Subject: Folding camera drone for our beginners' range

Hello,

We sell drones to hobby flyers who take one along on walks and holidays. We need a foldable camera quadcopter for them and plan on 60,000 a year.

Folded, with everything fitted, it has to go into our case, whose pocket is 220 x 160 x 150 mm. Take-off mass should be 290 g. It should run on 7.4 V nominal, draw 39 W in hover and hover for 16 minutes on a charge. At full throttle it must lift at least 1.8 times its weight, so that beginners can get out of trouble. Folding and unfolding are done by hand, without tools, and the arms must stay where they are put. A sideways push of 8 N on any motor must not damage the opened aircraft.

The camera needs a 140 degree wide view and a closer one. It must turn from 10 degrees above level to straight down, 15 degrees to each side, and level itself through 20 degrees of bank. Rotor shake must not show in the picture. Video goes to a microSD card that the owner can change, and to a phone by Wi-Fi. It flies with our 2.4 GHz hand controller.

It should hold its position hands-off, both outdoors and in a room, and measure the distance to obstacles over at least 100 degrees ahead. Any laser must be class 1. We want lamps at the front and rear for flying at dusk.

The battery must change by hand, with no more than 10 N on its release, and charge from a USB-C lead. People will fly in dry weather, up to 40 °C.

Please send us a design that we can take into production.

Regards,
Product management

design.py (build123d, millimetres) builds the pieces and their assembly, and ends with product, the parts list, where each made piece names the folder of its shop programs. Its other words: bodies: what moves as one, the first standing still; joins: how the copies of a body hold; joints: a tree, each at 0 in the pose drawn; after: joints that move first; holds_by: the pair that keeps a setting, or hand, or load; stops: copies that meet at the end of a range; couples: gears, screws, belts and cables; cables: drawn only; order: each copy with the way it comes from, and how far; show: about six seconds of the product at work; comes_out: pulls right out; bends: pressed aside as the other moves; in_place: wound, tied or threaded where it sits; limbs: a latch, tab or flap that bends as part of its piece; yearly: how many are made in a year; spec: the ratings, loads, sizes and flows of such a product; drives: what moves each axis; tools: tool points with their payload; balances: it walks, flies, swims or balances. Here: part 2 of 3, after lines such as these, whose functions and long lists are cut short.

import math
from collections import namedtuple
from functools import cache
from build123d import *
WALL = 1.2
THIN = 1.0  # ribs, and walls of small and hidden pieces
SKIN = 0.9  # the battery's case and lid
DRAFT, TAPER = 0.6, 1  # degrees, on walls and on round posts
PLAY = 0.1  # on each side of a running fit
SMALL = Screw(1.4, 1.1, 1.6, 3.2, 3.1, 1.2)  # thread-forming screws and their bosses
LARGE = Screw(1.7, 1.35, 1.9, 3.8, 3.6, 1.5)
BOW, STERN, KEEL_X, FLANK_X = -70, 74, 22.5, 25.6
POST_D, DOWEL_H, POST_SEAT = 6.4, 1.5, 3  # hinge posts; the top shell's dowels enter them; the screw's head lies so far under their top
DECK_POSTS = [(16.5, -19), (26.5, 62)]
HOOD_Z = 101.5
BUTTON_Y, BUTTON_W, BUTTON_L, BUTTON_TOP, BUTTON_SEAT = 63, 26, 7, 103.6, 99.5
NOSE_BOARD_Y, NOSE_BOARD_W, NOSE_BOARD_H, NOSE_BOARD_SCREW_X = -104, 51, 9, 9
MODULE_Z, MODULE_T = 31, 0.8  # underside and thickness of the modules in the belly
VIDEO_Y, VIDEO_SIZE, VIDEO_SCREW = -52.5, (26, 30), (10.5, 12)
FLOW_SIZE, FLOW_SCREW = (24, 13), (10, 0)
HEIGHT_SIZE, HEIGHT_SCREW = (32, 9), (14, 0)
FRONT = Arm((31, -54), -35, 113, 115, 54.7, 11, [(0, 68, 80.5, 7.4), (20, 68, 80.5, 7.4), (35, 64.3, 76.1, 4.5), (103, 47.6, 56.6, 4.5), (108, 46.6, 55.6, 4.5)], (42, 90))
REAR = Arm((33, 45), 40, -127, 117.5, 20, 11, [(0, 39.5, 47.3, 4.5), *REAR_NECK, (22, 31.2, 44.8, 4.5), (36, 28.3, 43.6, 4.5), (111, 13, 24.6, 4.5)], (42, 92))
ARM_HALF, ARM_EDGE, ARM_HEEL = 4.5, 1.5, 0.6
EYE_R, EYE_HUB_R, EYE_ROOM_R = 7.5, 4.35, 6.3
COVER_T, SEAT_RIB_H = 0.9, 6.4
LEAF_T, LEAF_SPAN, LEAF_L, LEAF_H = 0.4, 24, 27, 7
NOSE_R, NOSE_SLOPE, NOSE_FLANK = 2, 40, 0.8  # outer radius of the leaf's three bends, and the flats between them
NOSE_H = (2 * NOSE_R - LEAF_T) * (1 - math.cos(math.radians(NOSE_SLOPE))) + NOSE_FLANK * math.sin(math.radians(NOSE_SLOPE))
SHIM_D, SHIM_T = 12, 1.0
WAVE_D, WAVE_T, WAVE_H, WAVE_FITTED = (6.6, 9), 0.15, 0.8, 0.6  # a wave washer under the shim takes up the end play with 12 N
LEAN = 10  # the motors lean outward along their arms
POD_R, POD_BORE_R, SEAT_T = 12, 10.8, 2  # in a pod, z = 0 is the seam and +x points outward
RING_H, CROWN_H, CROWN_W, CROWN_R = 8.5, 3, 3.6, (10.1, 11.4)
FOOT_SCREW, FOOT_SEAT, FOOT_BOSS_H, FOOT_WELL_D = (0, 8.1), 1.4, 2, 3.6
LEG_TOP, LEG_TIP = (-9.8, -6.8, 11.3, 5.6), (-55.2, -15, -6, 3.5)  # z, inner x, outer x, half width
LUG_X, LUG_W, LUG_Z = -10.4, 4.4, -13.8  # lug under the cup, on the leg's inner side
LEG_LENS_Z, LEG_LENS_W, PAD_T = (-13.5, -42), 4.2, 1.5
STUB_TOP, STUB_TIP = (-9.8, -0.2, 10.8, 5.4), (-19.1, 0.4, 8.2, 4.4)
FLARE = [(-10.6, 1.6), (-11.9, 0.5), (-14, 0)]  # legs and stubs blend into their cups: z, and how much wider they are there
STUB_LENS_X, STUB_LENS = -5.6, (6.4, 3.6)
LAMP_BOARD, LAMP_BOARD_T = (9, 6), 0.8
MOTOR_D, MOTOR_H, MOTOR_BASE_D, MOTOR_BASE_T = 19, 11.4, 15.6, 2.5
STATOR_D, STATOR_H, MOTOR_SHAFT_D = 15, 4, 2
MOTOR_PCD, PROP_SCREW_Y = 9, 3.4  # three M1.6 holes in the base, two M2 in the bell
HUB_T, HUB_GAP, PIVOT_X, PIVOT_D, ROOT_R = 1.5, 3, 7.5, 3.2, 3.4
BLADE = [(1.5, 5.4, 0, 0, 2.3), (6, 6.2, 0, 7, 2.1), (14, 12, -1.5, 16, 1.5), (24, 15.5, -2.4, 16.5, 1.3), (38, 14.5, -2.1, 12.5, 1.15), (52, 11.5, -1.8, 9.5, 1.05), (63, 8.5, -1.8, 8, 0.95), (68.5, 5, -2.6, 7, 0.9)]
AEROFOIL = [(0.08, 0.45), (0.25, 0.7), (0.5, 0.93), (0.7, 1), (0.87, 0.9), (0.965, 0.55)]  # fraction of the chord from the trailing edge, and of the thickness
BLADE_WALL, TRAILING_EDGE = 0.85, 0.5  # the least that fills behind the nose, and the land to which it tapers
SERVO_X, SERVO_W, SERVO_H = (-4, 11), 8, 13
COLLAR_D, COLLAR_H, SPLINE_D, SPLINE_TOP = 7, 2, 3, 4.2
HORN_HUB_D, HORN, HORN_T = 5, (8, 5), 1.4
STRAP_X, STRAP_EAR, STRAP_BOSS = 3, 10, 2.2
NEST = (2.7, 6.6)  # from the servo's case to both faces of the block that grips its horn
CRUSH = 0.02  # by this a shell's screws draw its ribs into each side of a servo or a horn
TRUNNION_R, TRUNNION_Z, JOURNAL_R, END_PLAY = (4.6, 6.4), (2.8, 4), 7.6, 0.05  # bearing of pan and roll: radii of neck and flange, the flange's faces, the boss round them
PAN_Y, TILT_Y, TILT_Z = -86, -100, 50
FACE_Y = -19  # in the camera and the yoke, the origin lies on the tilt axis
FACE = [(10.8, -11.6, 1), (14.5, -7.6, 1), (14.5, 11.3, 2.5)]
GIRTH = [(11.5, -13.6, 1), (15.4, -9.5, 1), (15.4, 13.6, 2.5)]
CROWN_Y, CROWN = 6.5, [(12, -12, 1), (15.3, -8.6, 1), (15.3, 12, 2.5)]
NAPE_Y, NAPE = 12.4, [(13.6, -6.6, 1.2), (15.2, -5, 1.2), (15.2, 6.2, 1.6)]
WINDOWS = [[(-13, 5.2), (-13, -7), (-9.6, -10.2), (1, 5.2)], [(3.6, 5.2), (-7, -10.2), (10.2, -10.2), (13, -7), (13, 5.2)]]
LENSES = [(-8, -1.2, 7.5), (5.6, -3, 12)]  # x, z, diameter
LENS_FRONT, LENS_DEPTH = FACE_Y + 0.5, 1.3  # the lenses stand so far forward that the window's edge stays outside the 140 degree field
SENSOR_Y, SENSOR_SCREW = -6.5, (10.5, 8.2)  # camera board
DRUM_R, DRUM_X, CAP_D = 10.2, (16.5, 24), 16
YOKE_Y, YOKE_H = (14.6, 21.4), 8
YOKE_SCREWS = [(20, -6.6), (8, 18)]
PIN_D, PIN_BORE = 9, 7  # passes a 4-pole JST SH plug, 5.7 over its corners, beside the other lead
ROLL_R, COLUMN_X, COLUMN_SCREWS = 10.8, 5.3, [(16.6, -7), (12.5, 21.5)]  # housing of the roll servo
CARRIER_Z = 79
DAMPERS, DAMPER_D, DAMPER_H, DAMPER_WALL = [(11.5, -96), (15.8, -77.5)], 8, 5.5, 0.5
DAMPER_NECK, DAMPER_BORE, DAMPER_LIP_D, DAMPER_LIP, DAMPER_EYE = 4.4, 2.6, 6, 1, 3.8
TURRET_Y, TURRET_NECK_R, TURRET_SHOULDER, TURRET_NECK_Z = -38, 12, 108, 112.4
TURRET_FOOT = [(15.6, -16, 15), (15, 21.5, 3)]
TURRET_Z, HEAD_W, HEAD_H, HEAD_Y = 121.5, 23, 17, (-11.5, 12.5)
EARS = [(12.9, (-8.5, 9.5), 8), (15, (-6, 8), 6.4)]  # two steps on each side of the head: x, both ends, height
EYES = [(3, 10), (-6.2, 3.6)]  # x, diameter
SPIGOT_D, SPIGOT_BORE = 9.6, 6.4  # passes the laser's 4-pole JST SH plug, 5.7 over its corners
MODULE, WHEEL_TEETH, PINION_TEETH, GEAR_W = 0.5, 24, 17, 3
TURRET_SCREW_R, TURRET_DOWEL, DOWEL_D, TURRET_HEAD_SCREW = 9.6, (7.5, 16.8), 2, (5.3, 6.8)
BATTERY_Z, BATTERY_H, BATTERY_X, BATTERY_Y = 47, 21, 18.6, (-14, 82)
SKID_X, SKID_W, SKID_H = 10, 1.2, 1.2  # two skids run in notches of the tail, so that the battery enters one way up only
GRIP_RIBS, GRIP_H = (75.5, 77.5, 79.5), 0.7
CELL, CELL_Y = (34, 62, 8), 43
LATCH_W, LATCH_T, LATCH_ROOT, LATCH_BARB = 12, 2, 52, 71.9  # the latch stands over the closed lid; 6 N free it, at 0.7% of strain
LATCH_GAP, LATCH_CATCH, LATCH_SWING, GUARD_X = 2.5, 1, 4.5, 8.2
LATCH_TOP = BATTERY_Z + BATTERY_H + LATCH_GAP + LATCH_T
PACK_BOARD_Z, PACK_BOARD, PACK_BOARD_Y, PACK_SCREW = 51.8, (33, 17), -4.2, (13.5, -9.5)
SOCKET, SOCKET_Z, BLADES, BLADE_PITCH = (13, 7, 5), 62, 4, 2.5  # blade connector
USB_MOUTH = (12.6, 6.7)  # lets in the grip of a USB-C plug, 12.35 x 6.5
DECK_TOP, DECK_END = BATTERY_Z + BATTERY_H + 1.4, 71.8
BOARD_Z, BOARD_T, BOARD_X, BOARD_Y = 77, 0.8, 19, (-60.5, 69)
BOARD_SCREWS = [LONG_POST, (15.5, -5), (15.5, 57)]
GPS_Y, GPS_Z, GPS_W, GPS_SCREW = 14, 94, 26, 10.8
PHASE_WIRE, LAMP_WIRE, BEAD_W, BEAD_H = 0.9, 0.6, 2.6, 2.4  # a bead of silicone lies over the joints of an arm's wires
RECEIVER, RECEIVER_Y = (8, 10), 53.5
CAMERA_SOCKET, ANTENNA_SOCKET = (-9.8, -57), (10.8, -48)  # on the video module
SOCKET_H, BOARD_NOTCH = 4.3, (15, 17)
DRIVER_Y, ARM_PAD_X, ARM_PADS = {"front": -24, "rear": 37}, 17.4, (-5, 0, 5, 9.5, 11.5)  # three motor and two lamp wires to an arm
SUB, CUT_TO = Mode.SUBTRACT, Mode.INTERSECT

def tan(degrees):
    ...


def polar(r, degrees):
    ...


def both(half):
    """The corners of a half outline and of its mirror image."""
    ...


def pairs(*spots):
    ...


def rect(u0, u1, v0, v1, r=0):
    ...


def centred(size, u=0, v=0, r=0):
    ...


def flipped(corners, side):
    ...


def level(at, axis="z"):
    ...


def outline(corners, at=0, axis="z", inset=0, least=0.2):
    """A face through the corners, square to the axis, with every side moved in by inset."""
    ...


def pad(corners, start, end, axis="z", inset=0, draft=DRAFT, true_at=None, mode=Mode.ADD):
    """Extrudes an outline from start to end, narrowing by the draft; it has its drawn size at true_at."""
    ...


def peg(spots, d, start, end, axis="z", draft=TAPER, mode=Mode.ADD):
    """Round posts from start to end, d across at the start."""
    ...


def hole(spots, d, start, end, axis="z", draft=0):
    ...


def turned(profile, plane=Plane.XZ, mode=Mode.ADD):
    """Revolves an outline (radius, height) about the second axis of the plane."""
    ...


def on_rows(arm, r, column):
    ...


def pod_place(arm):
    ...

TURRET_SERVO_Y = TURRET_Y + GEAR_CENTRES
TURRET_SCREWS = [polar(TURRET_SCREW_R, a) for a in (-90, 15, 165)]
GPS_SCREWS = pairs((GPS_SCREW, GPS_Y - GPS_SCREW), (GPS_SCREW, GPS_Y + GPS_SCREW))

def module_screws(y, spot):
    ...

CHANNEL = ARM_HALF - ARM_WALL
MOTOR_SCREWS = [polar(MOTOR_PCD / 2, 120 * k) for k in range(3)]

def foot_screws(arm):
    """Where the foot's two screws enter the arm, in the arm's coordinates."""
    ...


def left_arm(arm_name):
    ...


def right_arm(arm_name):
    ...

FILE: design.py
def make_left_front_arm():
    return left_arm("front")


def make_right_front_arm():
    return right_arm("front")


def make_left_rear_arm():
    return left_arm("rear")


def make_right_rear_arm():
    return right_arm("rear")


def cover_line(arm):
    """The underside of an arm's cover, from the eye to the pod."""
    end = arm.length - POD_R - 2.6
    return [(EYE_HUB_R + 0.1, arm.rows[0][1]), *[row[:2] for row in arm.rows if EYE_R + 3 < row[0] < end], (end, on_rows(arm, end, 1))]


def arm_cover(arm):
    """Welded between the walls, it closes the arm into a box, which is stiff in torsion."""
    line = cover_line(arm)
    (start, _), (end, _), high = line[0], line[-1], arm.rows[0][2] + 5
    with BuildPart() as cover:
        pad([*line, (end, high), (start, high)], 0.04 - CHANNEL, CHANNEL - 0.04, "y", draft=0)
        pad([(start - 5, line[0][1]), *line[1:-1], (end + 5, on_rows(arm, end + 5, 1)), (end + 5, high + 5), (start - 5, high + 5)], -ARM_HALF, ARM_HALF, "y", inset=COVER_T, draft=0, mode=SUB)
    return cover.part


def make_front_arm_cover():
    return arm_cover(FRONT)


def make_rear_arm_cover():
    return arm_cover(REAR)


def make_detent():
    """A leaf of spring steel with a nose bent into its middle. It is drawn unloaded, with its preload in the eye"""
    r = NOSE_R - LEAF_T / 2
    with BuildPart() as detent:
        with BuildSketch():
            with BuildLine():
                tip = JernArc((NOSE_H + LEAF_T / 2, 0), (0, 1), r, NOSE_SLOPE)
                flank = Line(tip @ 1, tip @ 1 + (tip % 1) * NOSE_FLANK)
                heel = JernArc(flank @ 1, flank % 1, r, -NOSE_SLOPE)
                Line(heel @ 1, (LEAF_T / 2, LEAF_L / 2 + 1))
                mirror(about=Plane.XZ)
                offset(amount=LEAF_T / 2)
            make_face()
            Rectangle(10, LEAF_L, mode=CUT_TO)
        extrude(amount=LEAF_H, dir=(0, 0, 1))
    return detent.part


def make_wave_washer():
    """Three waves, drawn at their free height"""
    rise = (WAVE_H - WAVE_T) / 2
    rims = [Edge.make_spline([Vector(*polar(d / 2, a), rise * (1 + math.cos(math.radians(3 * a)))) for a in range(0, 360, 20)], periodic=True) for d in WAVE_D]
    with BuildPart() as washer:
        add(Solid.extrude(Face.make_surface_from_curves(*rims), (0, 0, WAVE_T)))
    return washer.part


def make_hinge_shim():
    with BuildPart() as shim:
        peg([(0, 0)], SHIM_D, 0, SHIM_T, draft=0)
        hole([(0, 0)], POST_D + 2 * PLAY, 0, SHIM_T)
    return shim.part


def beam_in_pod(arm, column):
    """How high the arm's underside (1) or top (2) lies where it enters the pod."""
    r = arm.length - POD_R + (column == 1) * -1.5
    return (pod_place(arm).inverse() * Pos(r, 0, on_rows(arm, r, column))).position.Z


def pod_ring(arm):
    with BuildPart() as ring:
        peg([(0, 0)], 2 * POD_R, 0.1, RING_H)
        hole([(0, 0)], 2 * POD_BORE_R, 0, RING_H + 1, draft=-DRAFT)
        for k in range(4):  # the crowns go on inside as ribs, which stand on the motor seat
            notch = beam_in_pod(arm, 2) + 0.3 if k == 2 and arm is REAR else SEAT_T / 2
            corners = [Vector(*p[:2]).rotate(Axis.Z, 90 * k) for p in rect(*CROWN_R, -CROWN_W / 2, CROWN_W / 2)]
            pad([(p.X, p.Y) for p in corners], notch, RING_H + CROWN_H, true_at=RING_H - 2)
        if arm is REAR:
            pad(rect(-14, -8, -ARM_HALF - PLAY, ARM_HALF + PLAY), 0, beam_in_pod(arm, 2) + 0.3, mode=SUB)
    return ring.part


def make_front_pod_ring():
    return pod_ring(FRONT)


def make_rear_pod_ring():
    return pod_ring(REAR)


def leg_at(z, top=LEG_TOP, tip=LEG_TIP):
    return [a + (b - a) * (z - top[0]) / (tip[0] - top[0]) for a, b in zip(top, tip)]


def flared(top, tip):
    rows = [(leg_at(z, top, tip), more) for z, more in FLARE]
    return [*[(z, inner - 0.7 * more, outer, half + more) for (z, inner, outer, half), more in rows], tip]


def leg_section(row, inset=0):
    z, inner, outer, half = row
    side = [(inner, half - 0.9, 1.5), ((inner + outer) / 2 - 1, half, 6), (outer, half * 0.4 + 1.5, 1.2)]
    return outline([*side, *[(u, -v, r) for u, v, r in side[::-1]]], z, inset=inset)


def pod_cup(arm):
    low = -arm.pod_depth
    with BuildPart() as cup:
        turned([(0, low - 0.25), (POD_R - 0.12, low, 1.8), (POD_R, -0.1), (0, -0.1)])
    return cup.part


def pod_notch(arm):
    pad(rect(-14, -7, -ARM_HALF - 1.5 * PLAY, ARM_HALF + 1.5 * PLAY), 2, beam_in_pod(arm, 1) - 0.2, true_at=WALL - arm.pod_depth)


def pod_room(arm):
    """The inside of a foot, with its notch for the arm."""
    floor = WALL - arm.pod_depth
    with BuildPart() as room:
        turned([(0, floor), (POD_BORE_R - 0.12, floor, 0.7), (POD_BORE_R + 0.02, 2), (0, 2)])
        pod_notch(arm)
    return room.part


FOOT_WELLS = [(FOOT_SCREW[0] + 0.4, side * FOOT_SCREW[1]) for side in (1, -1)]


def foot_screw_seats(arm):
    """Bosses and wells whose faces are square to the foot's screws, which stand upright while the pod leans."""
    screws, upright = foot_screws(arm), pod_place(arm).inverse()
    spots, top = [(p.X, p.Y) for p in screws], screws[0].Z
    with BuildPart() as bosses:
        peg(spots, 4.8, top, top - FOOT_BOSS_H - 0.7, draft=-LEAN - 3)
    with BuildPart() as under_heads:
        peg(spots, 2 * FOOT_WELL_D, top - FOOT_SEAT, top - 8, draft=0)
    with BuildPart() as wells:
        peg(FOOT_WELLS, FOOT_WELL_D + 0.1, -arm.pod_depth - 3, 0)
        add(upright * under_heads.part, mode=CUT_TO)
    add(upright * bosses.part)
    add(wells.part, mode=SUB)
    hole([(x - 0.25, y) for x, y in FOOT_WELLS], SMALL.clear + 0.3, -arm.pod_depth, 0)


def leg_window(depth, inset=0):
    """The slot behind the leg's lens, from the x that depth gives at each height outward."""
    (z0, z1), half = LEG_LENS_Z, LEG_LENS_W / 2
    with BuildPart() as slot:
        pad([(-half, z0, 0.5), (-half + 0.3, z1, 1.6), (half - 0.3, z1, 1.6), (half, z0, 0.5)], 16, -16, "x", inset=inset, true_at=4)
        pad([(depth(z), z) for z in (z0 + 2, z1 - 2)] + [(20, z1 - 2), (20, z0 + 2)], -5, 5, "y", draft=0, mode=CUT_TO)
    return slot.part


def leg_room():
    return leg_window(lambda z: leg_at(z)[1] + 1.4)


PAD_SOCKET = centred((3.6, 3.4), leg_at(-51)[1] + 4.9, 0, 0.8)
LAMP_HOLE = rect(-3.5, 8, -1.9, 1.9, 0.6)


def make_front_leg():
    with BuildPart() as leg:
        add(pod_cup(FRONT))
        loft([leg_section(row) for row in flared(LEG_TOP, LEG_TIP)], ruled=True)
        pad([(-3.4, -7.8, 0.8), (-3.1, -12, 0.4), (3.1, -12, 0.4), (3.4, -7.8, 0.8)], 9, POD_R + 0.3, "x", draft=3)  # tab over the lens
        pad(rect(-LUG_W / 2, LUG_W / 2, LUG_Z, LEG_TOP[0], 0.6), LEG_TOP[1], LUG_X, "x", draft=3)
        add(pod_room(FRONT), mode=SUB)
        foot_screw_seats(FRONT)
        add(leg_room(), mode=SUB)
        pad(LAMP_HOLE, -9, LEG_LENS_Z[0] - 1.5, mode=SUB)  # lets the light and the antenna into the leg
        pad(PAD_SOCKET, LEG_TIP[0], LEG_LENS_Z[1] - 3.5, mode=SUB)
    return leg.part


def make_leg_lens():
    with BuildPart() as lens:
        add(leg_window(lambda z: leg_at(z)[2] - 1.3, 0.05))
        add(leg_window(lambda z: leg_at(z)[2] - 0.1, -0.5), mode=SUB)
    return lens.part


def make_foot_pad():
    with BuildPart() as foot:
        loft([leg_section(LEG_TIP), leg_section((LEG_TIP[0] - PAD_T, *LEG_TIP[1:]), 0.3)], ruled=True)
        pad(PAD_SOCKET, LEG_TIP[0], LEG_TIP[0] + 4)
    return foot.part


def make_rear_foot():
    with BuildPart() as foot:
        add(pod_cup(REAR))
        stub = lambda row, inset=0: outline(rect(row[1], row[2], -row[3], row[3], 3.2), row[0], inset=inset)
        loft([stub(row) for row in flared(STUB_TOP, STUB_TIP)], ruled=True)
        fillet(foot.faces().sort_by(Axis.Z)[0].edges(), 0.8)
        add(pod_room(REAR), mode=SUB)
        loft([stub(leg_at(z, STUB_TOP, STUB_TIP), 1.3) for z in (STUB_TOP[0] + 0.6, STUB_TIP[0] + WALL)], ruled=True, mode=SUB)
        pad(rect(POD_BORE_R - 1.1, POD_BORE_R + 0.4, -4, 4), STUB_TOP[0], -5.2)
        pad(rect(POD_BORE_R - 0.1, 14, -3, 3), STUB_TIP[0], -6.3, true_at=-6.3, mode=SUB)  # notch over the stub
        foot_screw_seats(REAR)
        pad(centred(STUB_LENS, STUB_LENS_X, 0, 1.7), -REAR.pod_depth - 1, -REAR.pod_depth + 2, draft=0, mode=SUB)
    return foot.part


def make_tail_lens():
    with BuildPart() as lens:
        pad(centred(STUB_LENS, r=1.7), 0, -1.3, inset=-0.6, draft=10)
        fillet(lens.faces().sort_by(Axis.Z)[0].edges(), 0.7)
        pad(centred(STUB_LENS, r=1.7), 0, 0.5, inset=0.05, draft=0)
    return lens.part


def make_lamp_board():
    with BuildPart() as board:
        pad(centred(LAMP_BOARD, r=0.6), 0, LAMP_BOARD_T, draft=0)
    return board.part


# ---------------------------------------------------------------- motors and propellers
def make_motor_base():
    with BuildPart() as base:
        with BuildSketch():
            Circle(MOTOR_BASE_D / 2)
            with PolarLocations(MOTOR_BASE_D / 2, 3, 60):
                Circle(3.2, mode=SUB)
            with Locations(*MOTOR_SCREWS):
                Circle(0.8, mode=SUB)
        extrude(amount=MOTOR_BASE_T)
        peg([(0, 0)], 6, 0, MOTOR_H - 3, draft=0)  # bearing tube; its two ball bearings are left undrawn
        hole([(0, 0)], MOTOR_SHAFT_D + 0.1, 0, MOTOR_H)
    return base.part


def make_motor_windings():
    middle = (MOTOR_BASE_T + MOTOR_H - 2.6) / 2
    with BuildPart() as stator:
        peg([(0, 0)], STATOR_D, middle - STATOR_H / 2, middle + STATOR_H / 2, draft=0)
        peg([(0, 0)], STATOR_D - 2, MOTOR_BASE_T + 0.4, MOTOR_H - 3, draft=0)
        hole([(0, 0)], 6, 0, MOTOR_H)
        with PolarLocations(STATOR_D * 0.42, 9, 20):
            Box(STATOR_D * 0.3, 0.6, 2 * MOTOR_H, mode=SUB)
    return stator.part


def make_motor_bell():
    r, gap = MOTOR_D / 2, STATOR_D / 2 + 0.25
    with BuildPart() as bell:
        turned([(0, 0.5), (MOTOR_SHAFT_D / 2, 0.5), (MOTOR_SHAFT_D / 2, MOTOR_H - 2.8), (gap, MOTOR_H - 2.4), (gap, MOTOR_BASE_T + 0.5), (r, MOTOR_BASE_T + 0.5), (r, MOTOR_H - 2),
                (r - 1, MOTOR_H - 1), (5.2, MOTOR_H - 0.7), (5, MOTOR_H), (MOTOR_SHAFT_D / 2, MOTOR_H), (MOTOR_SHAFT_D / 2, MOTOR_H + 3.7), (0.7, MOTOR_H + 4), (0, MOTOR_H + 4)])
        with BuildSketch(level(MOTOR_H)):
            with PolarLocations(6.5, 6):
                RectangleRounded(2, 4.4, 0.7)
        extrude(amount=-3, mode=SUB)
        hole([(0, PROP_SCREW_Y), (0, -PROP_SCREW_Y)], 2, MOTOR_H, MOTOR_H - 3)
    return bell.part


def hub_plate():
    with BuildSketch() as plate:
        add(outline(both([(0, -PROP_SCREW_Y - 3.6, 5), (PIVOT_X + ROOT_R + 3.6, 0, ROOT_R), (0, PROP_SCREW_Y + 3.6, 5)])))
        with Locations((0, PROP_SCREW_Y), (0, -PROP_SCREW_Y)):
            Circle(1.1, mode=SUB)
        Circle(MOTOR_SHAFT_D / 2 + 0.03, mode=SUB)
    return plate.sketch


def make_hub():
    with BuildPart() as hub:
        extrude(hub_plate(), HUB_T, dir=(0, 0, 1))
        peg([(0, PROP_SCREW_Y), (0, -PROP_SCREW_Y)], 4.2, HUB_T, HUB_T + HUB_GAP)
        hole([(0, PROP_SCREW_Y), (0, -PROP_SCREW_Y)], 2.2, 0, HUB_T + HUB_GAP)
        peg(pairs((PIVOT_X, 0)), PIVOT_D, HUB_T, 2 * HUB_T + HUB_GAP - 0.2, draft=0)
        chamfer(hub.faces().group_by(Axis.Z)[-1].edges(), 0.3)
    return hub.part


def make_hub_cap():
    with BuildPart() as cap:
        extrude(hub_plate(), HUB_T, dir=(0, 0, 1))
        chamfer(cap.faces().sort_by(Axis.Z)[-1].outer_wire().edges(), 0.4)
        hole(pairs((PIVOT_X, 0)), PIVOT_D + 0.1, 0, HUB_T)
    return cap.part


def blade_spot(row, f, up):
    """The point that lies up over the camber line, at the fraction f of the chord; the leading edge lies toward +y."""
    _, chord, offset, pitch, _ = row
    return offset + chord * (f - 0.5), chord * ((f - 0.5) * tan(pitch) + f * (1 - f) * pitch / 110) + up


def blade_section(row):
    """A cambered aerofoil with a round nose and a thin trailing edge."""
    r, *_, thick = row
    stations = [(0, TRAILING_EDGE), *[(f, max(t * thick, BLADE_WALL * (f <= 0.5))) for f, t in AEROFOIL]]
    upper, lower = [[blade_spot(row, f, way * t / 2) for f, t in stations] for way in (1, -1)]
    spots = [*upper, blade_spot(row, 1, 0), *lower[::-1]]
    steps = [math.sqrt(1 - f) for f, _ in stations]
    with BuildSketch(level(r, "x")) as section:
        with BuildLine():
            add(Edge.make_spline([Vector(spot) for spot in spots], parameters=[*[-s for s in steps], 0, *steps[::-1]]))
            Line(spots[-1], spots[0])
        make_face()
    return section.sketch


@cache
def make_blade_a():
    """Turns anticlockwise, seen from above."""
    half = HUB_GAP / 2 - PLAY
    with BuildPart() as blade:
        loft([blade_section(row) for row in BLADE])
        peg([(0, 0)], 2 * ROOT_R, -half, half, draft=0)
        hole([(0, 0)], PIVOT_D + 2 * PLAY, -half, half)
    return blade.part


def make_blade_b():
    with BuildPart() as blade:
        add(make_blade_a())
        mirror(about=Plane.XZ, mode=Mode.REPLACE)
    return blade.part


# ---------------------------------------------------------------- servos
def make_servo_case():
    with BuildPart() as case:
        pad(rect(*SERVO_X, -SERVO_W / 2, SERVO_W / 2, 0.6), 0, -SERVO_H, draft=0)
        peg([(0, 0)], COLLAR_D, 0, COLLAR_H, draft=0)
        hole([(0, 0)], SPLINE_D + 0.1, COLLAR_H, 0)
    return case.part


def make_servo_output():
    with BuildPart() as output:
        peg([(0, 0)], SPLINE_D, 0.05, SPLINE_TOP, draft=0)
        with Locations((0, 0, SPLINE_TOP)), PolarLocations(SPLINE_D / 2, 15):
            Box(0.3, 0.25, 2 * (SPLINE_TOP - COLLAR_H - 0.2), mode=SUB)
        hole([(0, 0)], SMALL.pilot, SPLINE_TOP, 0)
    return output.part


def make_servo_horn():
    with BuildPart() as horn:
        peg([(0, 0)], HORN_HUB_D, COLLAR_H + 0.2, SPLINE_TOP, draft=0)
        hole([(0, 0)], SPLINE_D, COLLAR_H, SPLINE_TOP)
        pad(centred(HORN, r=0.4), SPLINE_TOP, SPLINE_TOP + HORN_T, draft=0)
        hole([(0, 0)], SMALL.clear, SPLINE_TOP, SPLINE_TOP + HORN_T)
    return horn.part


def make_servo_strap():
    with BuildPart() as strap:
        pad(centred((8, SERVO_W + 2.6), STRAP_X), -STRAP_BOSS, -SERVO_H - THIN)
        pad(centred((5.4, 2 * STRAP_EAR + 5), STRAP_X, 0, 2.4), -STRAP_BOSS, -STRAP_BOSS - THIN, draft=0)
        pad(centred((12, SERVO_W + 0.23), STRAP_X), 0, -SERVO_H, mode=SUB)
        hole([(STRAP_X, STRAP_EAR), (STRAP_X, -STRAP_EAR)], SMALL.clear, 0, -SERVO_H)
    return strap.part


def horn_nest(servo):
    """Cuts the seat of a horn, which two half shells clamp in their parting plane, and a well for the horn's screw."""
    length, half = HORN[0] / 2, HORN[1] / 2 - CRUSH
    with BuildPart() as seat:
        peg([(0, 0)], SMALL.well, SPLINE_TOP, SPLINE_TOP + HORN_T + 1.6, draft=0)
        peg([(0, 0)], HORN_HUB_D + 0.04, COLLAR_H, SPLINE_TOP, draft=0)
        pad(both([(length + 0.02, -half), (length + 0.3, 0), (length + 0.02, half)]), SPLINE_TOP - END_PLAY, SPLINE_TOP + HORN_T + END_PLAY, draft=0)  # wider at the parting, as a lead-in
    add(servo * seat.part, mode=SUB)


@cache
def trunnion():
    """A hollow flanged neck round a servo's output. Greased, it carries the axis, and the output gives only the torque"""
    (neck, flange), (low, top), collar, hub = TRUNNION_R, TRUNNION_Z, COLLAR_D / 2 + 0.025, HORN_HUB_D / 2 + 0.3
    with BuildPart() as part:
        turned([(collar, 0.2), (neck, 0.2), (neck, low), (flange, low + 0.1), (flange, top - 0.3), (flange - 0.3, top - 0.08), (hub, top), (hub, low), (collar, COLLAR_H + 0.2)])
    return part.part


def journal_boss(servo):
    face, root = WALL + END_PLAY, TRUNNION_Z[1] + WALL
    with BuildPart() as boss:
        turned([(0, face), (TRUNNION_R[0], face), (JOURNAL_R, face + 0.15), (JOURNAL_R, root), (0, root)])
    return servo * boss.part


def journal(servo):
    """Cuts the groove in which two half shells close round a trunnion."""
    (neck, flange), low = [r + PLAY for r in TRUNNION_R], TRUNNION_Z[0] - END_PLAY
    with BuildPart() as groove:
        turned([(0, WALL), (neck + 0.3, WALL), (neck, WALL + 0.3), (neck, low), (flange, low + 0.1), (flange, SPLINE_TOP - 0.1), (0, SPLINE_TOP + 0.1)])
    add(servo * groove.part, mode=SUB)


# ---------------------------------------------------------------- gimbal
YOKE_PLAN = both([(DRUM_X[0], YOKE_Y[0], 1.2), (DRUM_X[0], -DRUM_R - 1), (DRUM_X[1], -DRUM_R - 1), (DRUM_X[1], YOKE_Y[0] - 0.5, 4), (DRUM_X[1] - 6, YOKE_Y[1], 3)])
ROLL_Y = TILT_Y + YOKE_Y[1] + NEST[0] - PAN_Y  # top of the roll servo's case, from the pan axis
COLUMN_TOP = CARRIER_Z + WALL - NEST[0] - TILT_Z
COLUMN_BACK = ROLL_Y + SERVO_H + WALL
COLUMN = [(ROLL_Y - WALL, -ROLL_R - 1), (COLUMN_BACK, -ROLL_R - 1), (COLUMN_BACK, COLUMN_TOP - 8, 3), (COLUMN_BACK - 8, COLUMN_TOP, 3), (-5.5, COLUMN_TOP, 1), (-5.5, COLUMN_TOP - 5.6, 1.5), (ROLL_Y - WALL, COLUMN_TOP - 5.6, 1.5)]
AT_TILT, AT_PAN = Pos(0, TILT_Y, TILT_Z), Pos(0, PAN_Y, TILT_Z)
TILT_SERVO = AT_TILT * Location(Plane((DRUM_X[0] - NEST[0], 0, 0), x_dir=(0, 1, 0), z_dir=(1, 0, 0)))
ROLL_SERVO = AT_PAN * Location(Plane((0, ROLL_Y, 0), x_dir=(0, 0, 1), z_dir=(0, -1, 0)))
PAN_SERVO = Location(Plane((0, PAN_Y, CARRIER_Z + WALL), x_dir=(0, 1, 0), z_dir=(0, 0, -1)))
ROLL_HORN = ROLL_SERVO * Rot(0, 0, 90)
SENSOR_T, HEAD_WALL, FACE_T = 0.8, 1.1, 1.5
YOKE_EXIT = (-16.5, YOKE_Y[1])  # where the camera's leads leave the yoke


@cache
def camera_body(side, inset=0):
    """The front (-1) or rear (1) half of the camera; with inset, the room in it."""
    if side < 0:
        rows = [(FACE_Y + inset * FACE_T / HEAD_WALL, FACE, 0), (-6, GIRTH, 0.08), (inset, GIRTH, 0)]
    else:
        rows = [(-inset, GIRTH, 0), (CROWN_Y - inset / 3, CROWN, 0), (NAPE_Y - inset, NAPE, 0)]
    with BuildPart() as half:
        loft([outline(both(corners), y, "y", inset + lean) for y, corners, lean in rows], ruled=True)
    return half.part


def camera_bearings():
    hole([(0, 0)], COLLAR_D + 0.05, 13, 17, "x")
    hole([(0, 0)], PIN_D + 0.05, -13, -17, "x")


def make_camera_front():
    with BuildPart() as front:
        add(camera_body(-1))
        add(camera_body(-1, HEAD_WALL), mode=SUB)
        peg(pairs(SENSOR_SCREW), SMALL.boss + 0.2, FACE_Y + 1, SENSOR_Y, "y")
        hole(pairs(SENSOR_SCREW), SMALL.pilot, SENSOR_Y, SENSOR_Y - 4, "y")
        for window in WINDOWS:
            pad([(u, v, 0.6) for u, v in window], FACE_Y, FACE_Y + FACE_T + 0.1, "y", draft=12, mode=SUB)
        camera_bearings()
    return front.part


def make_camera_back():
    seat, (x, z) = SENSOR_Y + SENSOR_T, SENSOR_SCREW
    top = DRUM_X[0] - NEST[0]
    with BuildPart() as inside:  # screw wells, and ribs round the tilt servo
        peg(pairs(SENSOR_SCREW), SMALL.well + 2.5, NAPE_Y, 0, "y")
        for side in (1, -1):
            pad(centred((5, THIN), 4.5, side * (SERVO_W + THIN) / 2), NAPE_Y, 0, "y", true_at=NAPE_Y - 5)
        pad(centred((THIN, 5), top - SERVO_H - THIN / 2 - 0.05), NAPE_Y, 4, "y", true_at=NAPE_Y - 2)
        add(camera_body(1, HEAD_WALL / 2), mode=CUT_TO)
    with BuildPart() as back:
        add(camera_body(1))
        add(camera_body(1, HEAD_WALL), mode=SUB)
        add(inside.part)
        peg(pairs(SENSOR_SCREW), SMALL.well + 2.5 - 2 * NAPE_Y * tan(TAPER), 0, seat, "y")
        hole(pairs(SENSOR_SCREW), SMALL.well + 0.35, NAPE_Y, seat + WALL, "y", draft=TAPER)
        hole(pairs(SENSOR_SCREW), SMALL.clear, seat, 0, "y")
        camera_bearings()
    return back.part


def make_camera_window():
    with BuildPart() as pane:
        pad(both([(10.2, -10.3, 0.5), (13.2, -7.1, 0.5), (13.2, 5.9, 0.5), (8, 5.9, 0.5), (8, 9, 0.5)]), FACE_Y + FACE_T, FACE_Y + FACE_T + THIN, "y", draft=0)
        for x, z, d in LENSES:
            hole([(x, z)], d - 0.6, FACE_Y + FACE_T, FACE_Y + FACE_T + THIN, "y", draft=10)
    return pane.part


def make_camera_module():
    shoulder = FACE_Y + FACE_T + THIN + 0.3
    with BuildPart() as module:
        pad(centred((26, 21), 0, 0.3, 2), SENSOR_Y, SENSOR_Y + SENSOR_T, "y", draft=0)
        hole(pairs(SENSOR_SCREW), SMALL.clear, SENSOR_Y, SENSOR_Y + SENSOR_T, "y")
        for x, z, d in LENSES:
            pad(centred((8.5, 8.5), x, z), SENSOR_Y, SENSOR_Y - 4, "y", draft=0)  # lens holder
            peg([(x, z)], d, SENSOR_Y - 4, shoulder, "y", draft=0)
            peg([(x, z)], d - 1.4, shoulder, LENS_FRONT, "y", draft=0)
            hole([(x, z)], d - 2.2, LENS_FRONT, LENS_FRONT + 0.3, "y", draft=65)
            hole([(x, z)], d / 2, LENS_FRONT, LENS_FRONT + LENS_DEPTH, "y")
    return module.part


def camera_lens(d):
    with BuildPart() as lens:
        turned([(0, 0), (d / 2, 0), (d / 2, 0.7), (d / 4, 1.25, d / 2), (0, 1.25)])
    return lens.part


def make_wide_lens():
    return camera_lens(LENSES[0][2] / 2)


def make_zoom_lens():
    return camera_lens(LENSES[1][2] / 2)


def make_tilt_pin():
    flange = DRUM_X[0] - GIRTH[1][0] - 2 * PLAY
    with BuildPart() as pin:  # hollow, for the camera's leads; its flange is the thrust washer
        peg([(0, 0)], PIN_D + 3, -flange / 2, flange / 2, draft=0)
        for way in (1, -1):
            peg([(0, 0)], PIN_D, 0, way * (flange / 2 + 1.5), draft=0)
        hole([(0, 0)], PIN_BORE, -3, 3)
    return pin.part


@cache
def yoke_body(side, inset=0):
    """The upper (1) or lower (-1) half of the yoke; with inset, the room in it."""
    with BuildPart() as profile:
        peg([(0, 0)], 2 * (DRUM_R - inset), -30, 30, "x", draft=0)
        pad([(0, -YOKE_H), (YOKE_Y[1] - 3, -YOKE_H, 2), (YOKE_Y[1] + 3, 6 - YOKE_H), (YOKE_Y[1] + 3, YOKE_H - 6), (YOKE_Y[1] - 3, YOKE_H, 2), (0, YOKE_H)], -30, 30, "x", inset=inset, draft=0)
    with BuildPart() as half:
        pad(YOKE_PLAN, -side * inset, side * (DRUM_R + 1), inset=inset, true_at=0)
        add(profile.part, mode=CUT_TO)
    return half.part


def yoke_half(side):
    top = side * (DRUM_R + 1)
    with BuildPart() as inside:  # blocks that grip the tilt and roll horns, and screw bosses
        pad(rect(DRUM_X[0], DRUM_X[0] + NEST[1] - NEST[0], -5.4, 5.4), top, 0, true_at=0)
        pad(rect(-JOURNAL_R - PLAY, JOURNAL_R + PLAY, YOKE_Y[1] - NEST[1] + NEST[0], YOKE_Y[1]), top, 0, true_at=0)
        peg(pairs(*YOKE_SCREWS), SMALL.boss + 0.2 if side > 0 else SMALL.well + 2.3, top, 0)
        add(yoke_body(side, HEAD_WALL / 2), mode=CUT_TO)
    with BuildPart() as half:
        add(yoke_body(side))
        add(yoke_body(side, HEAD_WALL), mode=SUB)
        add(inside.part)
        add(journal_boss(AT_TILT.inverse() * ROLL_HORN))
        split(bisect_by=Plane.XY, keep=Keep.TOP if side > 0 else Keep.BOTTOM)
        journal(AT_TILT.inverse() * ROLL_HORN)
        horn_nest(AT_TILT.inverse() * TILT_SERVO)
        horn_nest(AT_TILT.inverse() * ROLL_HORN)
        hole([(0, 0)], PIN_D + 2 * PLAY, -DRUM_X[0] + 1, -DRUM_X[0] - 1.6, "x")
        for way in (1, -1):
            hole([(0, 0)], CAP_D / 2, way * (DRUM_X[1] + 1), way * (DRUM_X[1] - 1.5), "x")
        pad(centred((7, 6), *YOKE_EXIT), -side, side * 2, draft=0, mode=SUB)
        if side > 0:
            hole(pairs(*YOKE_SCREWS), SMALL.pilot, 0, 4.4)
        else:
            hole(pairs(*YOKE_SCREWS), SMALL.well + 0.2, top, -WALL, draft=DRAFT)
            hole(pairs(*YOKE_SCREWS), SMALL.clear, 0, -2)
    return half.part


def make_yoke_top():
    return yoke_half(1)


def make_yoke_bottom():
    return yoke_half(-1)


def make_drum_cap():
    r = CAP_D / 2
    with BuildPart() as cap:
        turned([(0, 0), (r / 2 - THIN, 0), (r / 2 - THIN, -1.3), (r / 2 - 0.3, -1.3), (r / 2, -1), (r / 2, 0), (r, 0), (r, 0.9), (r - 0.6, 1.4), (r - 1.8, 1.4), (r - 2.1, 1.15), (0, 1.15)])
    return cap.part


@cache
def column_body(side, inset=0):
    """The left (1) or right (-1) half of the pan arm; with inset, the room in it."""
    with BuildPart() as keyhole:
        peg([(0, 0)], 2 * (ROLL_R - inset), -10, 30, "y", draft=0)
        pad(rect(-COLUMN_X, COLUMN_X, 0, 35), -10, 30, "y", inset=inset, draft=0)
    with BuildPart() as half:
        pad(COLUMN, -side * inset, side * (ROLL_R + 1), "x", inset=inset, true_at=0)
        add(keyhole.part, mode=CUT_TO)
    return half.part

def column_half(side):
    top = side * (ROLL_R + 1)
    with BuildPart() as inside:  # block that grips the pan horn, ribs that clamp both ends of the roll servo, and screw bosses
        pad(rect(-6, JOURNAL_R + PLAY, COLUMN_TOP - 6, COLUMN_TOP), top, 0, "x", true_at=0)
        for z in (SERVO_X[0] + 1.2, SERVO_X[1] - 1.2):
            pad(rect(ROLL_Y - WALL, COLUMN_BACK, z - HEAD_WALL / 2, z + HEAD_WALL / 2), top, side * (SERVO_W / 2 - CRUSH), "x", true_at=side * 6)
        pad(rect(ROLL_Y + SERVO_H, COLUMN_BACK, -THIN / 2, THIN / 2), top, 0, "x", true_at=side * 2)
        peg(COLUMN_SCREWS, SMALL.boss + 0.2 if side > 0 else SMALL.well + 2.3, top, 0, "x")
        (y, z), web = COLUMN_SCREWS[1], SMALL.boss / 2 if side > 0 else SMALL.well / 2 + 1
        pad(rect(ROLL_Y - WALL, y, z - web, z + web), top, 0, "x", true_at=top)
        add(column_body(side, HEAD_WALL / 2), mode=CUT_TO)
    with BuildPart() as half:
        add(column_body(side))
        add(column_body(side, HEAD_WALL), mode=SUB)
        add(inside.part)
        add(journal_boss(AT_PAN.inverse() * PAN_SERVO))
        add(AT_PAN.inverse() * ROLL_SERVO * trunnion())
        split(bisect_by=Plane.YZ, keep=Keep.TOP if side > 0 else Keep.BOTTOM)
        journal(AT_PAN.inverse() * PAN_SERVO)
        horn_nest(AT_PAN.inverse() * PAN_SERVO)
        hole([(0, 0)], COLLAR_D + 0.05, ROLL_Y - 2, ROLL_Y + 0.5, "y")
        hole([(0, 8)], 2.6, COLUMN_BACK - 2, COLUMN_BACK + 1, "y")  # for the servo's lead
        if side > 0:
            hole(COLUMN_SCREWS, SMALL.pilot, 0, 4.3, "x")
        else:
            hole(COLUMN_SCREWS, SMALL.well + 0.2, top, -WALL, "x", draft=DRAFT)
            hole(COLUMN_SCREWS, SMALL.clear, 0, -2, "x")
    return half.part


def make_pan_arm_left():
    return column_half(1)


def make_pan_arm_right():
    return column_half(-1)


def make_carrier():
    """Carries the pan servo and its trunnion, and hangs from the four dampers."""
    (a, front), (b, rear) = eyes = [(x, y - PAN_Y) for x, y in DAMPERS]
    with BuildPart() as carrier:
        pad(both([(a + DAMPER_EYE, front - DAMPER_EYE, 3.7), (a + DAMPER_EYE, rear - 9, 3), (b + DAMPER_EYE, rear - 2, 3), (b + DAMPER_EYE, rear + DAMPER_EYE, 3.7)]), 0, WALL, draft=0)
        for side in (1, -1):
            pad(flipped(rect(6, 6 + WALL, front - 2, -2), side), WALL, WALL + 2, draft=1)
        add(Pos(0, -PAN_Y, -CARRIER_Z) * PAN_SERVO * trunnion())
        peg(pairs((STRAP_EAR, STRAP_X)), SMALL.boss, WALL, WALL + STRAP_BOSS)
        hole(pairs((STRAP_EAR, STRAP_X)), SMALL.pilot, WALL + STRAP_BOSS, 0)
        hole([(0, 0)], COLLAR_D + 0.05, 0, WALL)
        hole(pairs(*eyes), DAMPER_NECK, 0, WALL)
    return carrier.part


def make_damper():
    bore, neck, lip, ball = DAMPER_BORE / 2, DAMPER_NECK / 2, DAMPER_LIP_D / 2, DAMPER_D / 2
    middle, half = WALL + DAMPER_H / 2, DAMPER_H / 2
    end = [(lip - 0.3, half), (neck, half), (neck, half + WALL), (lip, half + WALL), (neck, half + WALL + DAMPER_LIP), (bore, half + WALL + DAMPER_LIP), (bore, half - 0.3), (neck, half - 0.3)]
    with BuildPart() as damper:
        with BuildSketch(Plane.XZ):
            with BuildLine():
                for way in (1, -1):
                    Polyline([(r, middle + way * z) for r, z in end])
                for (r, z), belly in ((end[0], ball), (end[-1], ball - DAMPER_WALL)):
                    ThreePointArc((r, middle - z), (belly, middle), (r, middle + z))
            make_face()
        revolve(axis=Axis.Z)
    return damper.part


# ---------------------------------------------------------------- turret
AT_TURRET, AT_HEAD = Pos(0, TURRET_Y, 0), Pos(0, TURRET_Y, TURRET_Z)
TURRET_SERVO = Location((0, TURRET_SERVO_Y, HOOD_Z - WALL), (0, 0, 90))
GEAR_Z = HOOD_Z - WALL + COLLAR_H + 0.2
JOURNAL_Z = GEAR_Z + GEAR_W + 1.4  # lower end of the base's journal
WHEEL_SEAT_D, WHEEL_FLAT = SPIGOT_D - 0.8, 4
TURRET_PANE = (HEAD_W - 3.4, HEAD_H - 3.4)


@cache
def turret_base_body(inset=0):
    with BuildPart() as body:
        pad(both(TURRET_FOOT), HOOD_Z - inset, TURRET_SHOULDER - inset, inset=1.1 * inset, draft=25, true_at=HOOD_Z)
        peg([(0, 0)], 2 * (TURRET_NECK_R - inset), TURRET_SHOULDER - 2, TURRET_NECK_Z - inset)
    return body.part


def make_turret_base():
    with BuildPart() as base:
        add(turret_base_body())
        peg([(0, 0)], 2 * TURRET_NECK_R + 0.9, TURRET_SHOULDER - 0.5, TURRET_SHOULDER + 1.3)
        add(turret_base_body(WALL), mode=SUB)
        peg([(0, 0)], SPIGOT_D + 2.4, TURRET_NECK_Z - 1, JOURNAL_Z)  # journal of the head, dowels and screw bosses
        hole([(0, 0)], SPIGOT_D + 3 * PLAY, TURRET_NECK_Z, JOURNAL_Z, draft=TAPER)
        peg(pairs(TURRET_DOWEL), DOWEL_D + 0.2, TURRET_SHOULDER - 0.7, HOOD_Z - THIN)
        peg(TURRET_SCREWS, SMALL.boss + 0.3, TURRET_NECK_Z - 0.6, HOOD_Z)
        hole(TURRET_SCREWS, SMALL.pilot, HOOD_Z, HOOD_Z + 4.4)
        hole(pairs(TURRET_HEAD_SCREW), 3, TURRET_NECK_Z, TURRET_NECK_Z - WALL)  # a driver reaches the head's screws through these
        for rise in (1.4, 3.2, 5):  # three dimples on each flank
            hole(pairs((TURRET_FOOT[0][0] - 0.2 - rise * tan(25), 3)), 1, HOOD_Z + rise + 3, HOOD_Z + rise - 0.4)
    return base.part


@cache
def turret_head_body(side, inset=0):
    """The upper (1) or lower (-1) half of the head; with inset, the room in it."""
    with BuildPart() as half:
        pad(rect(-HEAD_W / 2, HEAD_W / 2, *HEAD_Y, 1.2), -side * inset, side * (HEAD_H / 2 - inset), inset=inset, draft=1, true_at=0)
        pad(centred((HEAD_W + 0.3, HEAD_H + 0.02), r=3.6), -15, 15, "y", inset=inset, draft=0, mode=CUT_TO)
    return half.part


def turret_half(side):
    with BuildPart() as half:
        add(turret_head_body(side))
        for way in (1, -1):
            for x, ends, height in EARS:
                pad(flipped(rect(HEAD_W / 2 - 1, x, *ends, 1), way), 0, side * height / 2, draft=8)
        add(turret_head_body(side, HEAD_WALL), mode=SUB)
        pad(centred(TURRET_PANE, r=2), HEAD_Y[0] - 1, HEAD_Y[0] + HEAD_WALL + 0.2, "y", draft=0, mode=SUB)
        peg(pairs(TURRET_HEAD_SCREW), SMALL.boss + 0.2 if side > 0 else SMALL.well + 2.2, side * (HEAD_H / 2 - 0.7), 0)
        for x in (6, -6):  # stepped ribs hold the laser module
            pad(rect(x - 0.55, x + 0.55, -7, -1.5), side * (HEAD_H / 2 - 0.7), side * 5.52)
            pad(rect(x - 0.55, x + 0.55, -3.68, -1.5), side * 5.52, side * 3.5)
        if side > 0:
            hole(pairs(TURRET_HEAD_SCREW), SMALL.pilot, 0, 4.4)
        else:
            hole(pairs(TURRET_HEAD_SCREW), SMALL.well + 0.2, -HEAD_H / 2 - 1, -WALL, draft=DRAFT)
            hole(pairs(TURRET_HEAD_SCREW), SMALL.clear, 0, -2)
    return half.part


def make_turret_top():
    return turret_half(1)


def wheel_seat(start, end, grow=0, mode=Mode.ADD):
    """The flatted end of the spigot, on which the wheel is keyed."""
    with BuildSketch(level(start)) as flatted:
        Circle(WHEEL_SEAT_D / 2 + grow)
        with Locations((0, -WHEEL_FLAT - grow - 1)):
            Rectangle(WHEEL_SEAT_D, 2, mode=SUB)
    extrude(flatted.sketch, start - end, dir=(0, 0, -1), taper=DRAFT, mode=mode)


def make_turret_bottom():
    neck, journal, end = [z - TURRET_Z for z in (TURRET_NECK_Z + 0.05, JOURNAL_Z - PLAY, GEAR_Z)]
    with BuildPart() as bottom:
        add(turret_half(-1))
        peg([(0, 0)], SPIGOT_D + 2.6, -HEAD_H / 2, neck, draft=0)  # thrust face and hollow spigot
        peg([(0, 0)], SPIGOT_D + 0.1, neck, journal)
        wheel_seat(journal, end)
        hole([(0, 0)], SPIGOT_BORE, -HEAD_H / 2 + 2, end - 1, draft=DRAFT)
    return bottom.part


def make_turret_window():
    y = HEAD_Y[0] + 0.3
    with BuildPart() as window:
        pad(centred(TURRET_PANE, r=2), y, y + THIN + 0.05, "y", inset=0.05, draft=0)
        pad(centred(TURRET_PANE, r=2), y + THIN + 0.05, y + 2, "y", inset=-0.35, draft=0)
        for x, d in EYES:
            hole([(x, 0)], d + 0.1, y, y + 2, "y")
    return window.part


def make_laser_module():
    y = HEAD_Y[0] + 2.3
    with BuildPart() as module:
        pad(centred((18, 11), r=1), y, y + 5.5, "y", draft=0)
        for x, d in EYES:
            peg([(x, 0)], d, y, HEAD_Y[0] + 0.2, "y", draft=0)
            hole([(x, 0)], 0.8 * d, HEAD_Y[0], HEAD_Y[0] + 1.4, "y")
    return module.part


def make_receiver_lens():
    return camera_lens(0.8 * EYES[0][1])


def make_laser_lens():
    return camera_lens(0.8 * EYES[1][1])


def gear_face(teeth, backlash=0.08):
    """Involute teeth of 20 degrees; one tooth points along +x."""
    pitch = MODULE * teeth / 2
    base, root, tip = pitch * math.cos(math.radians(20)), pitch - 1.25 * MODULE, pitch + MODULE
    involute = lambda r: math.degrees(math.tan(angle := math.acos(base / r)) - angle)
    half = lambda r: 90 / teeth - math.degrees(backlash / 2 / pitch) + involute(pitch) - involute(r)
    radii = [base, (base + tip) / 2 - 0.1, tip]
    with BuildSketch() as gear:
        with BuildLine():
            for k in range(teeth):
                a = 360 * k / teeth
                for side in (-1, 1):
                    Line(polar(root, a + side * half(base)), polar(base, a + side * half(base)))
                    ThreePointArc(*[polar(r, a + side * half(r)) for r in radii])
                Line(polar(tip, a - half(tip)), polar(tip, a + half(tip)))
                Line(polar(root, a + half(base)), polar(root, a + 360 / teeth - half(base)))
        make_face()
    return gear.sketch


def make_turret_wheel():
    with BuildPart() as wheel:
        extrude(gear_face(WHEEL_TEETH), GEAR_W, dir=(0, 0, 1))
        peg([(0, 0)], SPIGOT_D + 1, GEAR_W, JOURNAL_Z - PLAY - GEAR_Z, draft=0)
        wheel_seat(JOURNAL_Z - PLAY - GEAR_Z, 0, 0.03, SUB)
    return wheel.part


def make_turret_pinion():
    with BuildPart() as pinion:
        extrude(gear_face(PINION_TEETH), GEAR_W, dir=(0, 0, 1))
        hole([(0, 0)], SPLINE_D - 0.08, 0, SPLINE_TOP - COLLAR_H - 0.2)
    return pinion.part


# ---------------------------------------------------------------- battery and deck
BATTERY_PLAN = rect(-BATTERY_X, BATTERY_X, *BATTERY_Y, 2)
LID_Z = BATTERY_Z + BATTERY_H - SKIN
USB_Z = PACK_BOARD_Z + BOARD_T + 1.6
DECK_FRONT = BATTERY_Y[0] - 2
CELL_TAPE, TAPE_T = (26, 50), 0.5


def make_battery_case():
    with BuildPart() as case:
        pad(BATTERY_PLAN, LID_Z, BATTERY_Z)
        pad(BATTERY_PLAN, LID_Z, BATTERY_Z + SKIN, inset=SKIN, mode=SUB)
        peg(pairs(PACK_SCREW), SMALL.boss, BATTERY_Z + SKIN, PACK_BOARD_Z)
        hole(pairs(PACK_SCREW), SMALL.pilot, PACK_BOARD_Z, BATTERY_Z + SKIN)
        pad(centred((12, THIN), 0, PACK_BOARD_Y + PACK_BOARD[1] / 2 - 0.8), BATTERY_Z + SKIN, PACK_BOARD_Z)
        for side in (1, -1):
            pad(flipped(rect(SKID_X - SKID_W / 2, SKID_X + SKID_W / 2, BATTERY_Y[0] + 0.5, STERN, 0.5), side), BATTERY_Z, BATTERY_Z - SKID_H, draft=3)
            for y in GRIP_RIBS:
                pad(flipped(rect(BATTERY_X - 0.8, BATTERY_X + GRIP_H, y - 0.5, y + 0.5), side), LID_Z, BATTERY_Z + 2)
        pad(centred(USB_MOUTH, 0, USB_Z, 1), BATTERY_Y[0] - 1, BATTERY_Y[0] + 2, "y", draft=0, mode=SUB)
        pad(centred(SOCKET[::2], 0, SOCKET_Z), BATTERY_Y[0] - 1, BATTERY_Y[0] + 2, "y", inset=-0.02, draft=0, mode=SUB)
    return case.part


def make_battery_lid():
    """Closes the cells' room, and leaves them 2 mm to swell."""
    top, tip, half, barb = LID_Z + SKIN, BATTERY_Y[1] - 0.3, LATCH_W / 2, LATCH_TOP + 0.3 + LATCH_CATCH
    with BuildPart() as lid:
        pad(BATTERY_PLAN, LID_Z, top, draft=8)
        for side in (1, -1):  # lips locate it for welding
            for start, end in ((BATTERY_Y[0] + 1.5, 0), (25, 40), (64, BATTERY_Y[1] - 2)):
                pad(flipped(rect(BATTERY_X - SKIN - PLAY - THIN, BATTERY_X - SKIN - PLAY, start, end), side), LID_Z, LID_Z - 1.2, draft=3)
        pad(both([(GUARD_X, LATCH_ROOT - LATCH_T, 1), (GUARD_X, tip), (GUARD_X - WALL, tip), (GUARD_X - WALL, LATCH_ROOT)]), top, LATCH_TOP)  # stiffens the tongue's root and guards its tip
        pad(rect(-half, half, LATCH_ROOT - 1, tip), LATCH_TOP - LATCH_T, LATCH_TOP)
        pad([(LATCH_BARB - 4.5, LATCH_TOP), (LATCH_BARB, LATCH_TOP), (LATCH_BARB, barb), (LATCH_BARB - 0.5, barb)], -4, 4, "x", draft=0)  # catches behind the tail wall of the top shell
        pad([(LATCH_ROOT - 1, LATCH_TOP - LATCH_T - 0.3), (tip, LATCH_TOP - LATCH_T), (LATCH_ROOT - 1, LATCH_TOP - LATCH_T)], -half, half, "x", draft=0)
        for y in GRIP_RIBS:  # for the thumb
            pad(centred((LATCH_W - 2, THIN), 0, y + 1), LATCH_TOP, LATCH_TOP + 0.3, draft=20)
    return lid.part


def make_cell():
    with BuildPart() as cell:
        pad(centred(CELL[::2], 0, CELL[2] / 2, 2.5), -CELL[1] / 2, CELL[1] / 2, "y", draft=0)
        fillet(cell.faces().sort_by(Axis.Y)[-1].edges(), 1)
    return cell.part


def make_cell_tape():
    with BuildPart() as tape:
        pad(centred(CELL_TAPE, r=2), 0, TAPE_T, draft=0)
    return tape.part


def make_charger_board():
    with BuildPart() as board:
        pad(centred(PACK_BOARD, r=1), 0, BOARD_T, draft=0)
        hole(pairs((PACK_SCREW[0], PACK_SCREW[1] - PACK_BOARD_Y)), SMALL.clear, 0, BOARD_T)
    return board.part


BLADE_SPOTS = [(k - (BLADES - 1) / 2) * BLADE_PITCH for k in range(BLADES)]


def make_battery_socket():
    with BuildPart() as socket:
        pad(centred(SOCKET[::2]), 0, SOCKET[1], "y", draft=0)
        pad(centred(SOCKET[::2]), 1.15, 2.15, "y", inset=-1.2, draft=0)
        for x in BLADE_SPOTS:
            pad(centred((0.7, 3.2), x), 0, 5.5, "y", draft=0, mode=SUB)
            pad(centred((0.7, 3.2), x), 0, 0.8, "y", draft=30, true_at=0.8, mode=SUB)
    return socket.part


def make_battery_plug():
    with BuildPart() as plug:
        pad(centred(SOCKET[::2]), -6, 0, "y", draft=0)
        for y in (-0.6, -2.7):
            pad(centred(SOCKET[::2]), y, y + 0.6, "y", inset=-1.5, draft=0)
        for x in BLADE_SPOTS:
            pad(centred((0.7, 3), x), 0, 5, "y", draft=0)
    return plug.part


def make_deck():
    side = BATTERY_X + 0.5
    with BuildPart() as deck:
        pad(rect(-side - THIN, side + THIN, DECK_FRONT, DECK_END), BATTERY_Z, DECK_TOP)
        for way in (1, -1):
            (x, y), (u, v) = DECK_POSTS
            pad(flipped(rect(x - 2.6, x + 2.6, y - 2.4, DECK_FRONT + 0.5, 0.4), way), BATTERY_Z, BATTERY_Z + WALL, draft=0)
            pad(flipped([(side + 0.5, v - 5), (u + 2.4, v - 2.4, 2), (u + 2.4, v + 2.4, 2), (side + 0.5, v + 5)], way), BATTERY_Z, BATTERY_Z + WALL, draft=0)
        pad(rect(-side, side, DECK_FRONT + THIN, STERN + 4), BATTERY_Z, DECK_TOP - THIN, mode=SUB)
        hole(pairs(*DECK_POSTS), LARGE.clear, BATTERY_Z, BATTERY_Z + WALL)
        peg(pairs(*BOARD_SCREWS[1:]), LARGE.boss + 0.2, DECK_TOP, BOARD_Z)
        hole(pairs(*BOARD_SCREWS[1:]), LARGE.pilot, BOARD_Z, BOARD_Z - 5)
        peg(pairs((GUARD_X + 3, BUTTON_Y)), 2.4, DECK_TOP, BOARD_Z)  # back the board beside the switch
        for way in (1, -1):  # wedges centre the battery's nose to 0.1 before it meets the blades
            pad(flipped([(BATTERY_X + 0.05, DECK_FRONT + 0.5), (side + 0.4, DECK_FRONT + 0.5), (side + 0.4, 3), (side, 3), (BATTERY_X + 0.05, -6)], way), DECK_TOP - 0.5, DECK_TOP - 6)
            pad([(DECK_FRONT + 0.5, LID_Z + SKIN + PLAY), (-6, LID_Z + SKIN + PLAY), (3, DECK_TOP - 0.5), (DECK_FRONT + 0.5, DECK_TOP - 0.5)], way * 12.4, way * 13.4, "x", draft=0)
        for x, start, end in ((12, -12, 3), (16.5, 6, 27), (16.5, 30, 46)):  # lets the board's heat down to the belly's vents
            pad(rect(-x, x, start, end, 3), DECK_TOP, DECK_TOP - 2, draft=0, mode=SUB)
        pad(rect(-GUARD_X - 0.6, GUARD_X + 0.6, LATCH_ROOT - 3, STERN + 2, 1), DECK_TOP, DECK_TOP - 2, draft=0, mode=SUB)  # room for the battery's latch
        for start, end in ((-10, 19), (25, 54), (69, 80)):  # lightens the sides
            pad([(start - 1, BATTERY_Z - 1), (end + 1, BATTERY_Z - 1), (end, DECK_TOP - 4.5, 3), (start, DECK_TOP - 4.5, 3)], -30, 30, "x", draft=0, mode=SUB)
        pad(centred((24, 4), 0, DECK_FRONT), BATTERY_Z, SOCKET_Z - 7, mode=SUB)
        pad(centred((SOCKET[0] + 0.3, 4), 0, DECK_FRONT), BATTERY_Z, SOCKET_Z + SOCKET[2] / 2, mode=SUB)
    return deck.part


# ---------------------------------------------------------------- boards and modules
def make_main_board():
    with BuildPart() as board:
        pad(rect(-BOARD_X, BOARD_X, *BOARD_Y, 2), 0, BOARD_T, draft=0)
        pad(centred(BOARD_NOTCH, 0, BOARD_Y[0], 1.5), 0, BOARD_T, draft=0, mode=SUB)  # the leads from below rise through this notch
        hole(pairs(*BOARD_SCREWS), LARGE.clear, 0, BOARD_T)
    return board.part


def make_nose_board():
    with BuildPart() as board:
        pad(centred((NOSE_BOARD_W, NOSE_BOARD_H), r=1), 0, MODULE_T, draft=0)
        hole(pairs((NOSE_BOARD_SCREW_X, 0)), SMALL.clear, 0, MODULE_T)
    return board.part


def module_board(size, screws):
    pad(centred(size, r=1), 0, MODULE_T, draft=0)
    hole(screws, SMALL.clear, 0, MODULE_T)


def make_video_module():
    with BuildPart() as module:
        module_board(VIDEO_SIZE, module_screws(0, VIDEO_SCREW))
        pad(centred((16, 14), 0, 6.5, 0.5), MODULE_T, MODULE_T + 2.4, draft=0)  # shield
        pad(centred((13, 12), 0, -9), MODULE_T, MODULE_T + 1.8, draft=0)  # microSD socket, card 11 x 1
        pad(centred((11.2, 10), 0, -10), MODULE_T + 0.35, MODULE_T + 1.45, draft=0, mode=SUB)
        pad(centred((2.9, 6), CAMERA_SOCKET[0], CAMERA_SOCKET[1] - VIDEO_Y), MODULE_T, MODULE_T + SOCKET_H, draft=0)  # JST SH, 4 poles
        peg(pairs((ANTENNA_SOCKET[0], ANTENNA_SOCKET[1] - VIDEO_Y)), 2, MODULE_T, MODULE_T + 1.25, draft=0)  # U.FL
    return module.part


def make_radio_receiver():
    with BuildPart() as module:
        pad(centred(RECEIVER), 0, MODULE_T, draft=0)
        pad(centred((5, 5), 0, -1), MODULE_T, MODULE_T + 1, draft=0)
    return module.part


def make_flow_module():
    with BuildPart() as module:
        module_board(FLOW_SIZE, module_screws(0, FLOW_SCREW))
        peg([(0, 0)], 7, 0, -2.4, draft=0)
        hole([(0, 0)], 4, -2.4, -1.8, draft=45)
    return module.part


def make_height_module():
    with BuildPart() as module:
        module_board(HEIGHT_SIZE, module_screws(0, HEIGHT_SCREW))
        peg(pairs((5.5, 0)), 4.5, 0, -2.4, draft=8)
    return module.part


def make_satellite_module():
    with BuildPart() as module:
        module_board((GPS_W, GPS_W), [(x, y - GPS_Y) for x, y in GPS_SCREWS])
        pad(centred((12, 12), r=0.5), 0, -2, draft=0)  # shielded receiver and compass
    return module.part


def make_patch_antenna():
    with BuildPart() as patch:
        pad(centred((15, 15), r=2), MODULE_T, MODULE_T + 4, draft=0)
        peg([(0, 1.5)], 2.5, MODULE_T + 4, MODULE_T + 4.5, draft=40)
    return patch.part


def make_strain_relief():
    with BuildPart() as bead:
        pad(rect(-BEAD_W / 2, BEAD_W / 2, ARM_PADS[0] - 1.5, ARM_PADS[-1] + 1.5, 1.2), 0, BEAD_H, draft=5)
        hole([(0, y) for y in ARM_PADS[:3]], PHASE_WIRE, 0, BEAD_H)
        hole([(0, y) for y in ARM_PADS[3:]], LAMP_WIRE, 0, BEAD_H)
    return bead.part
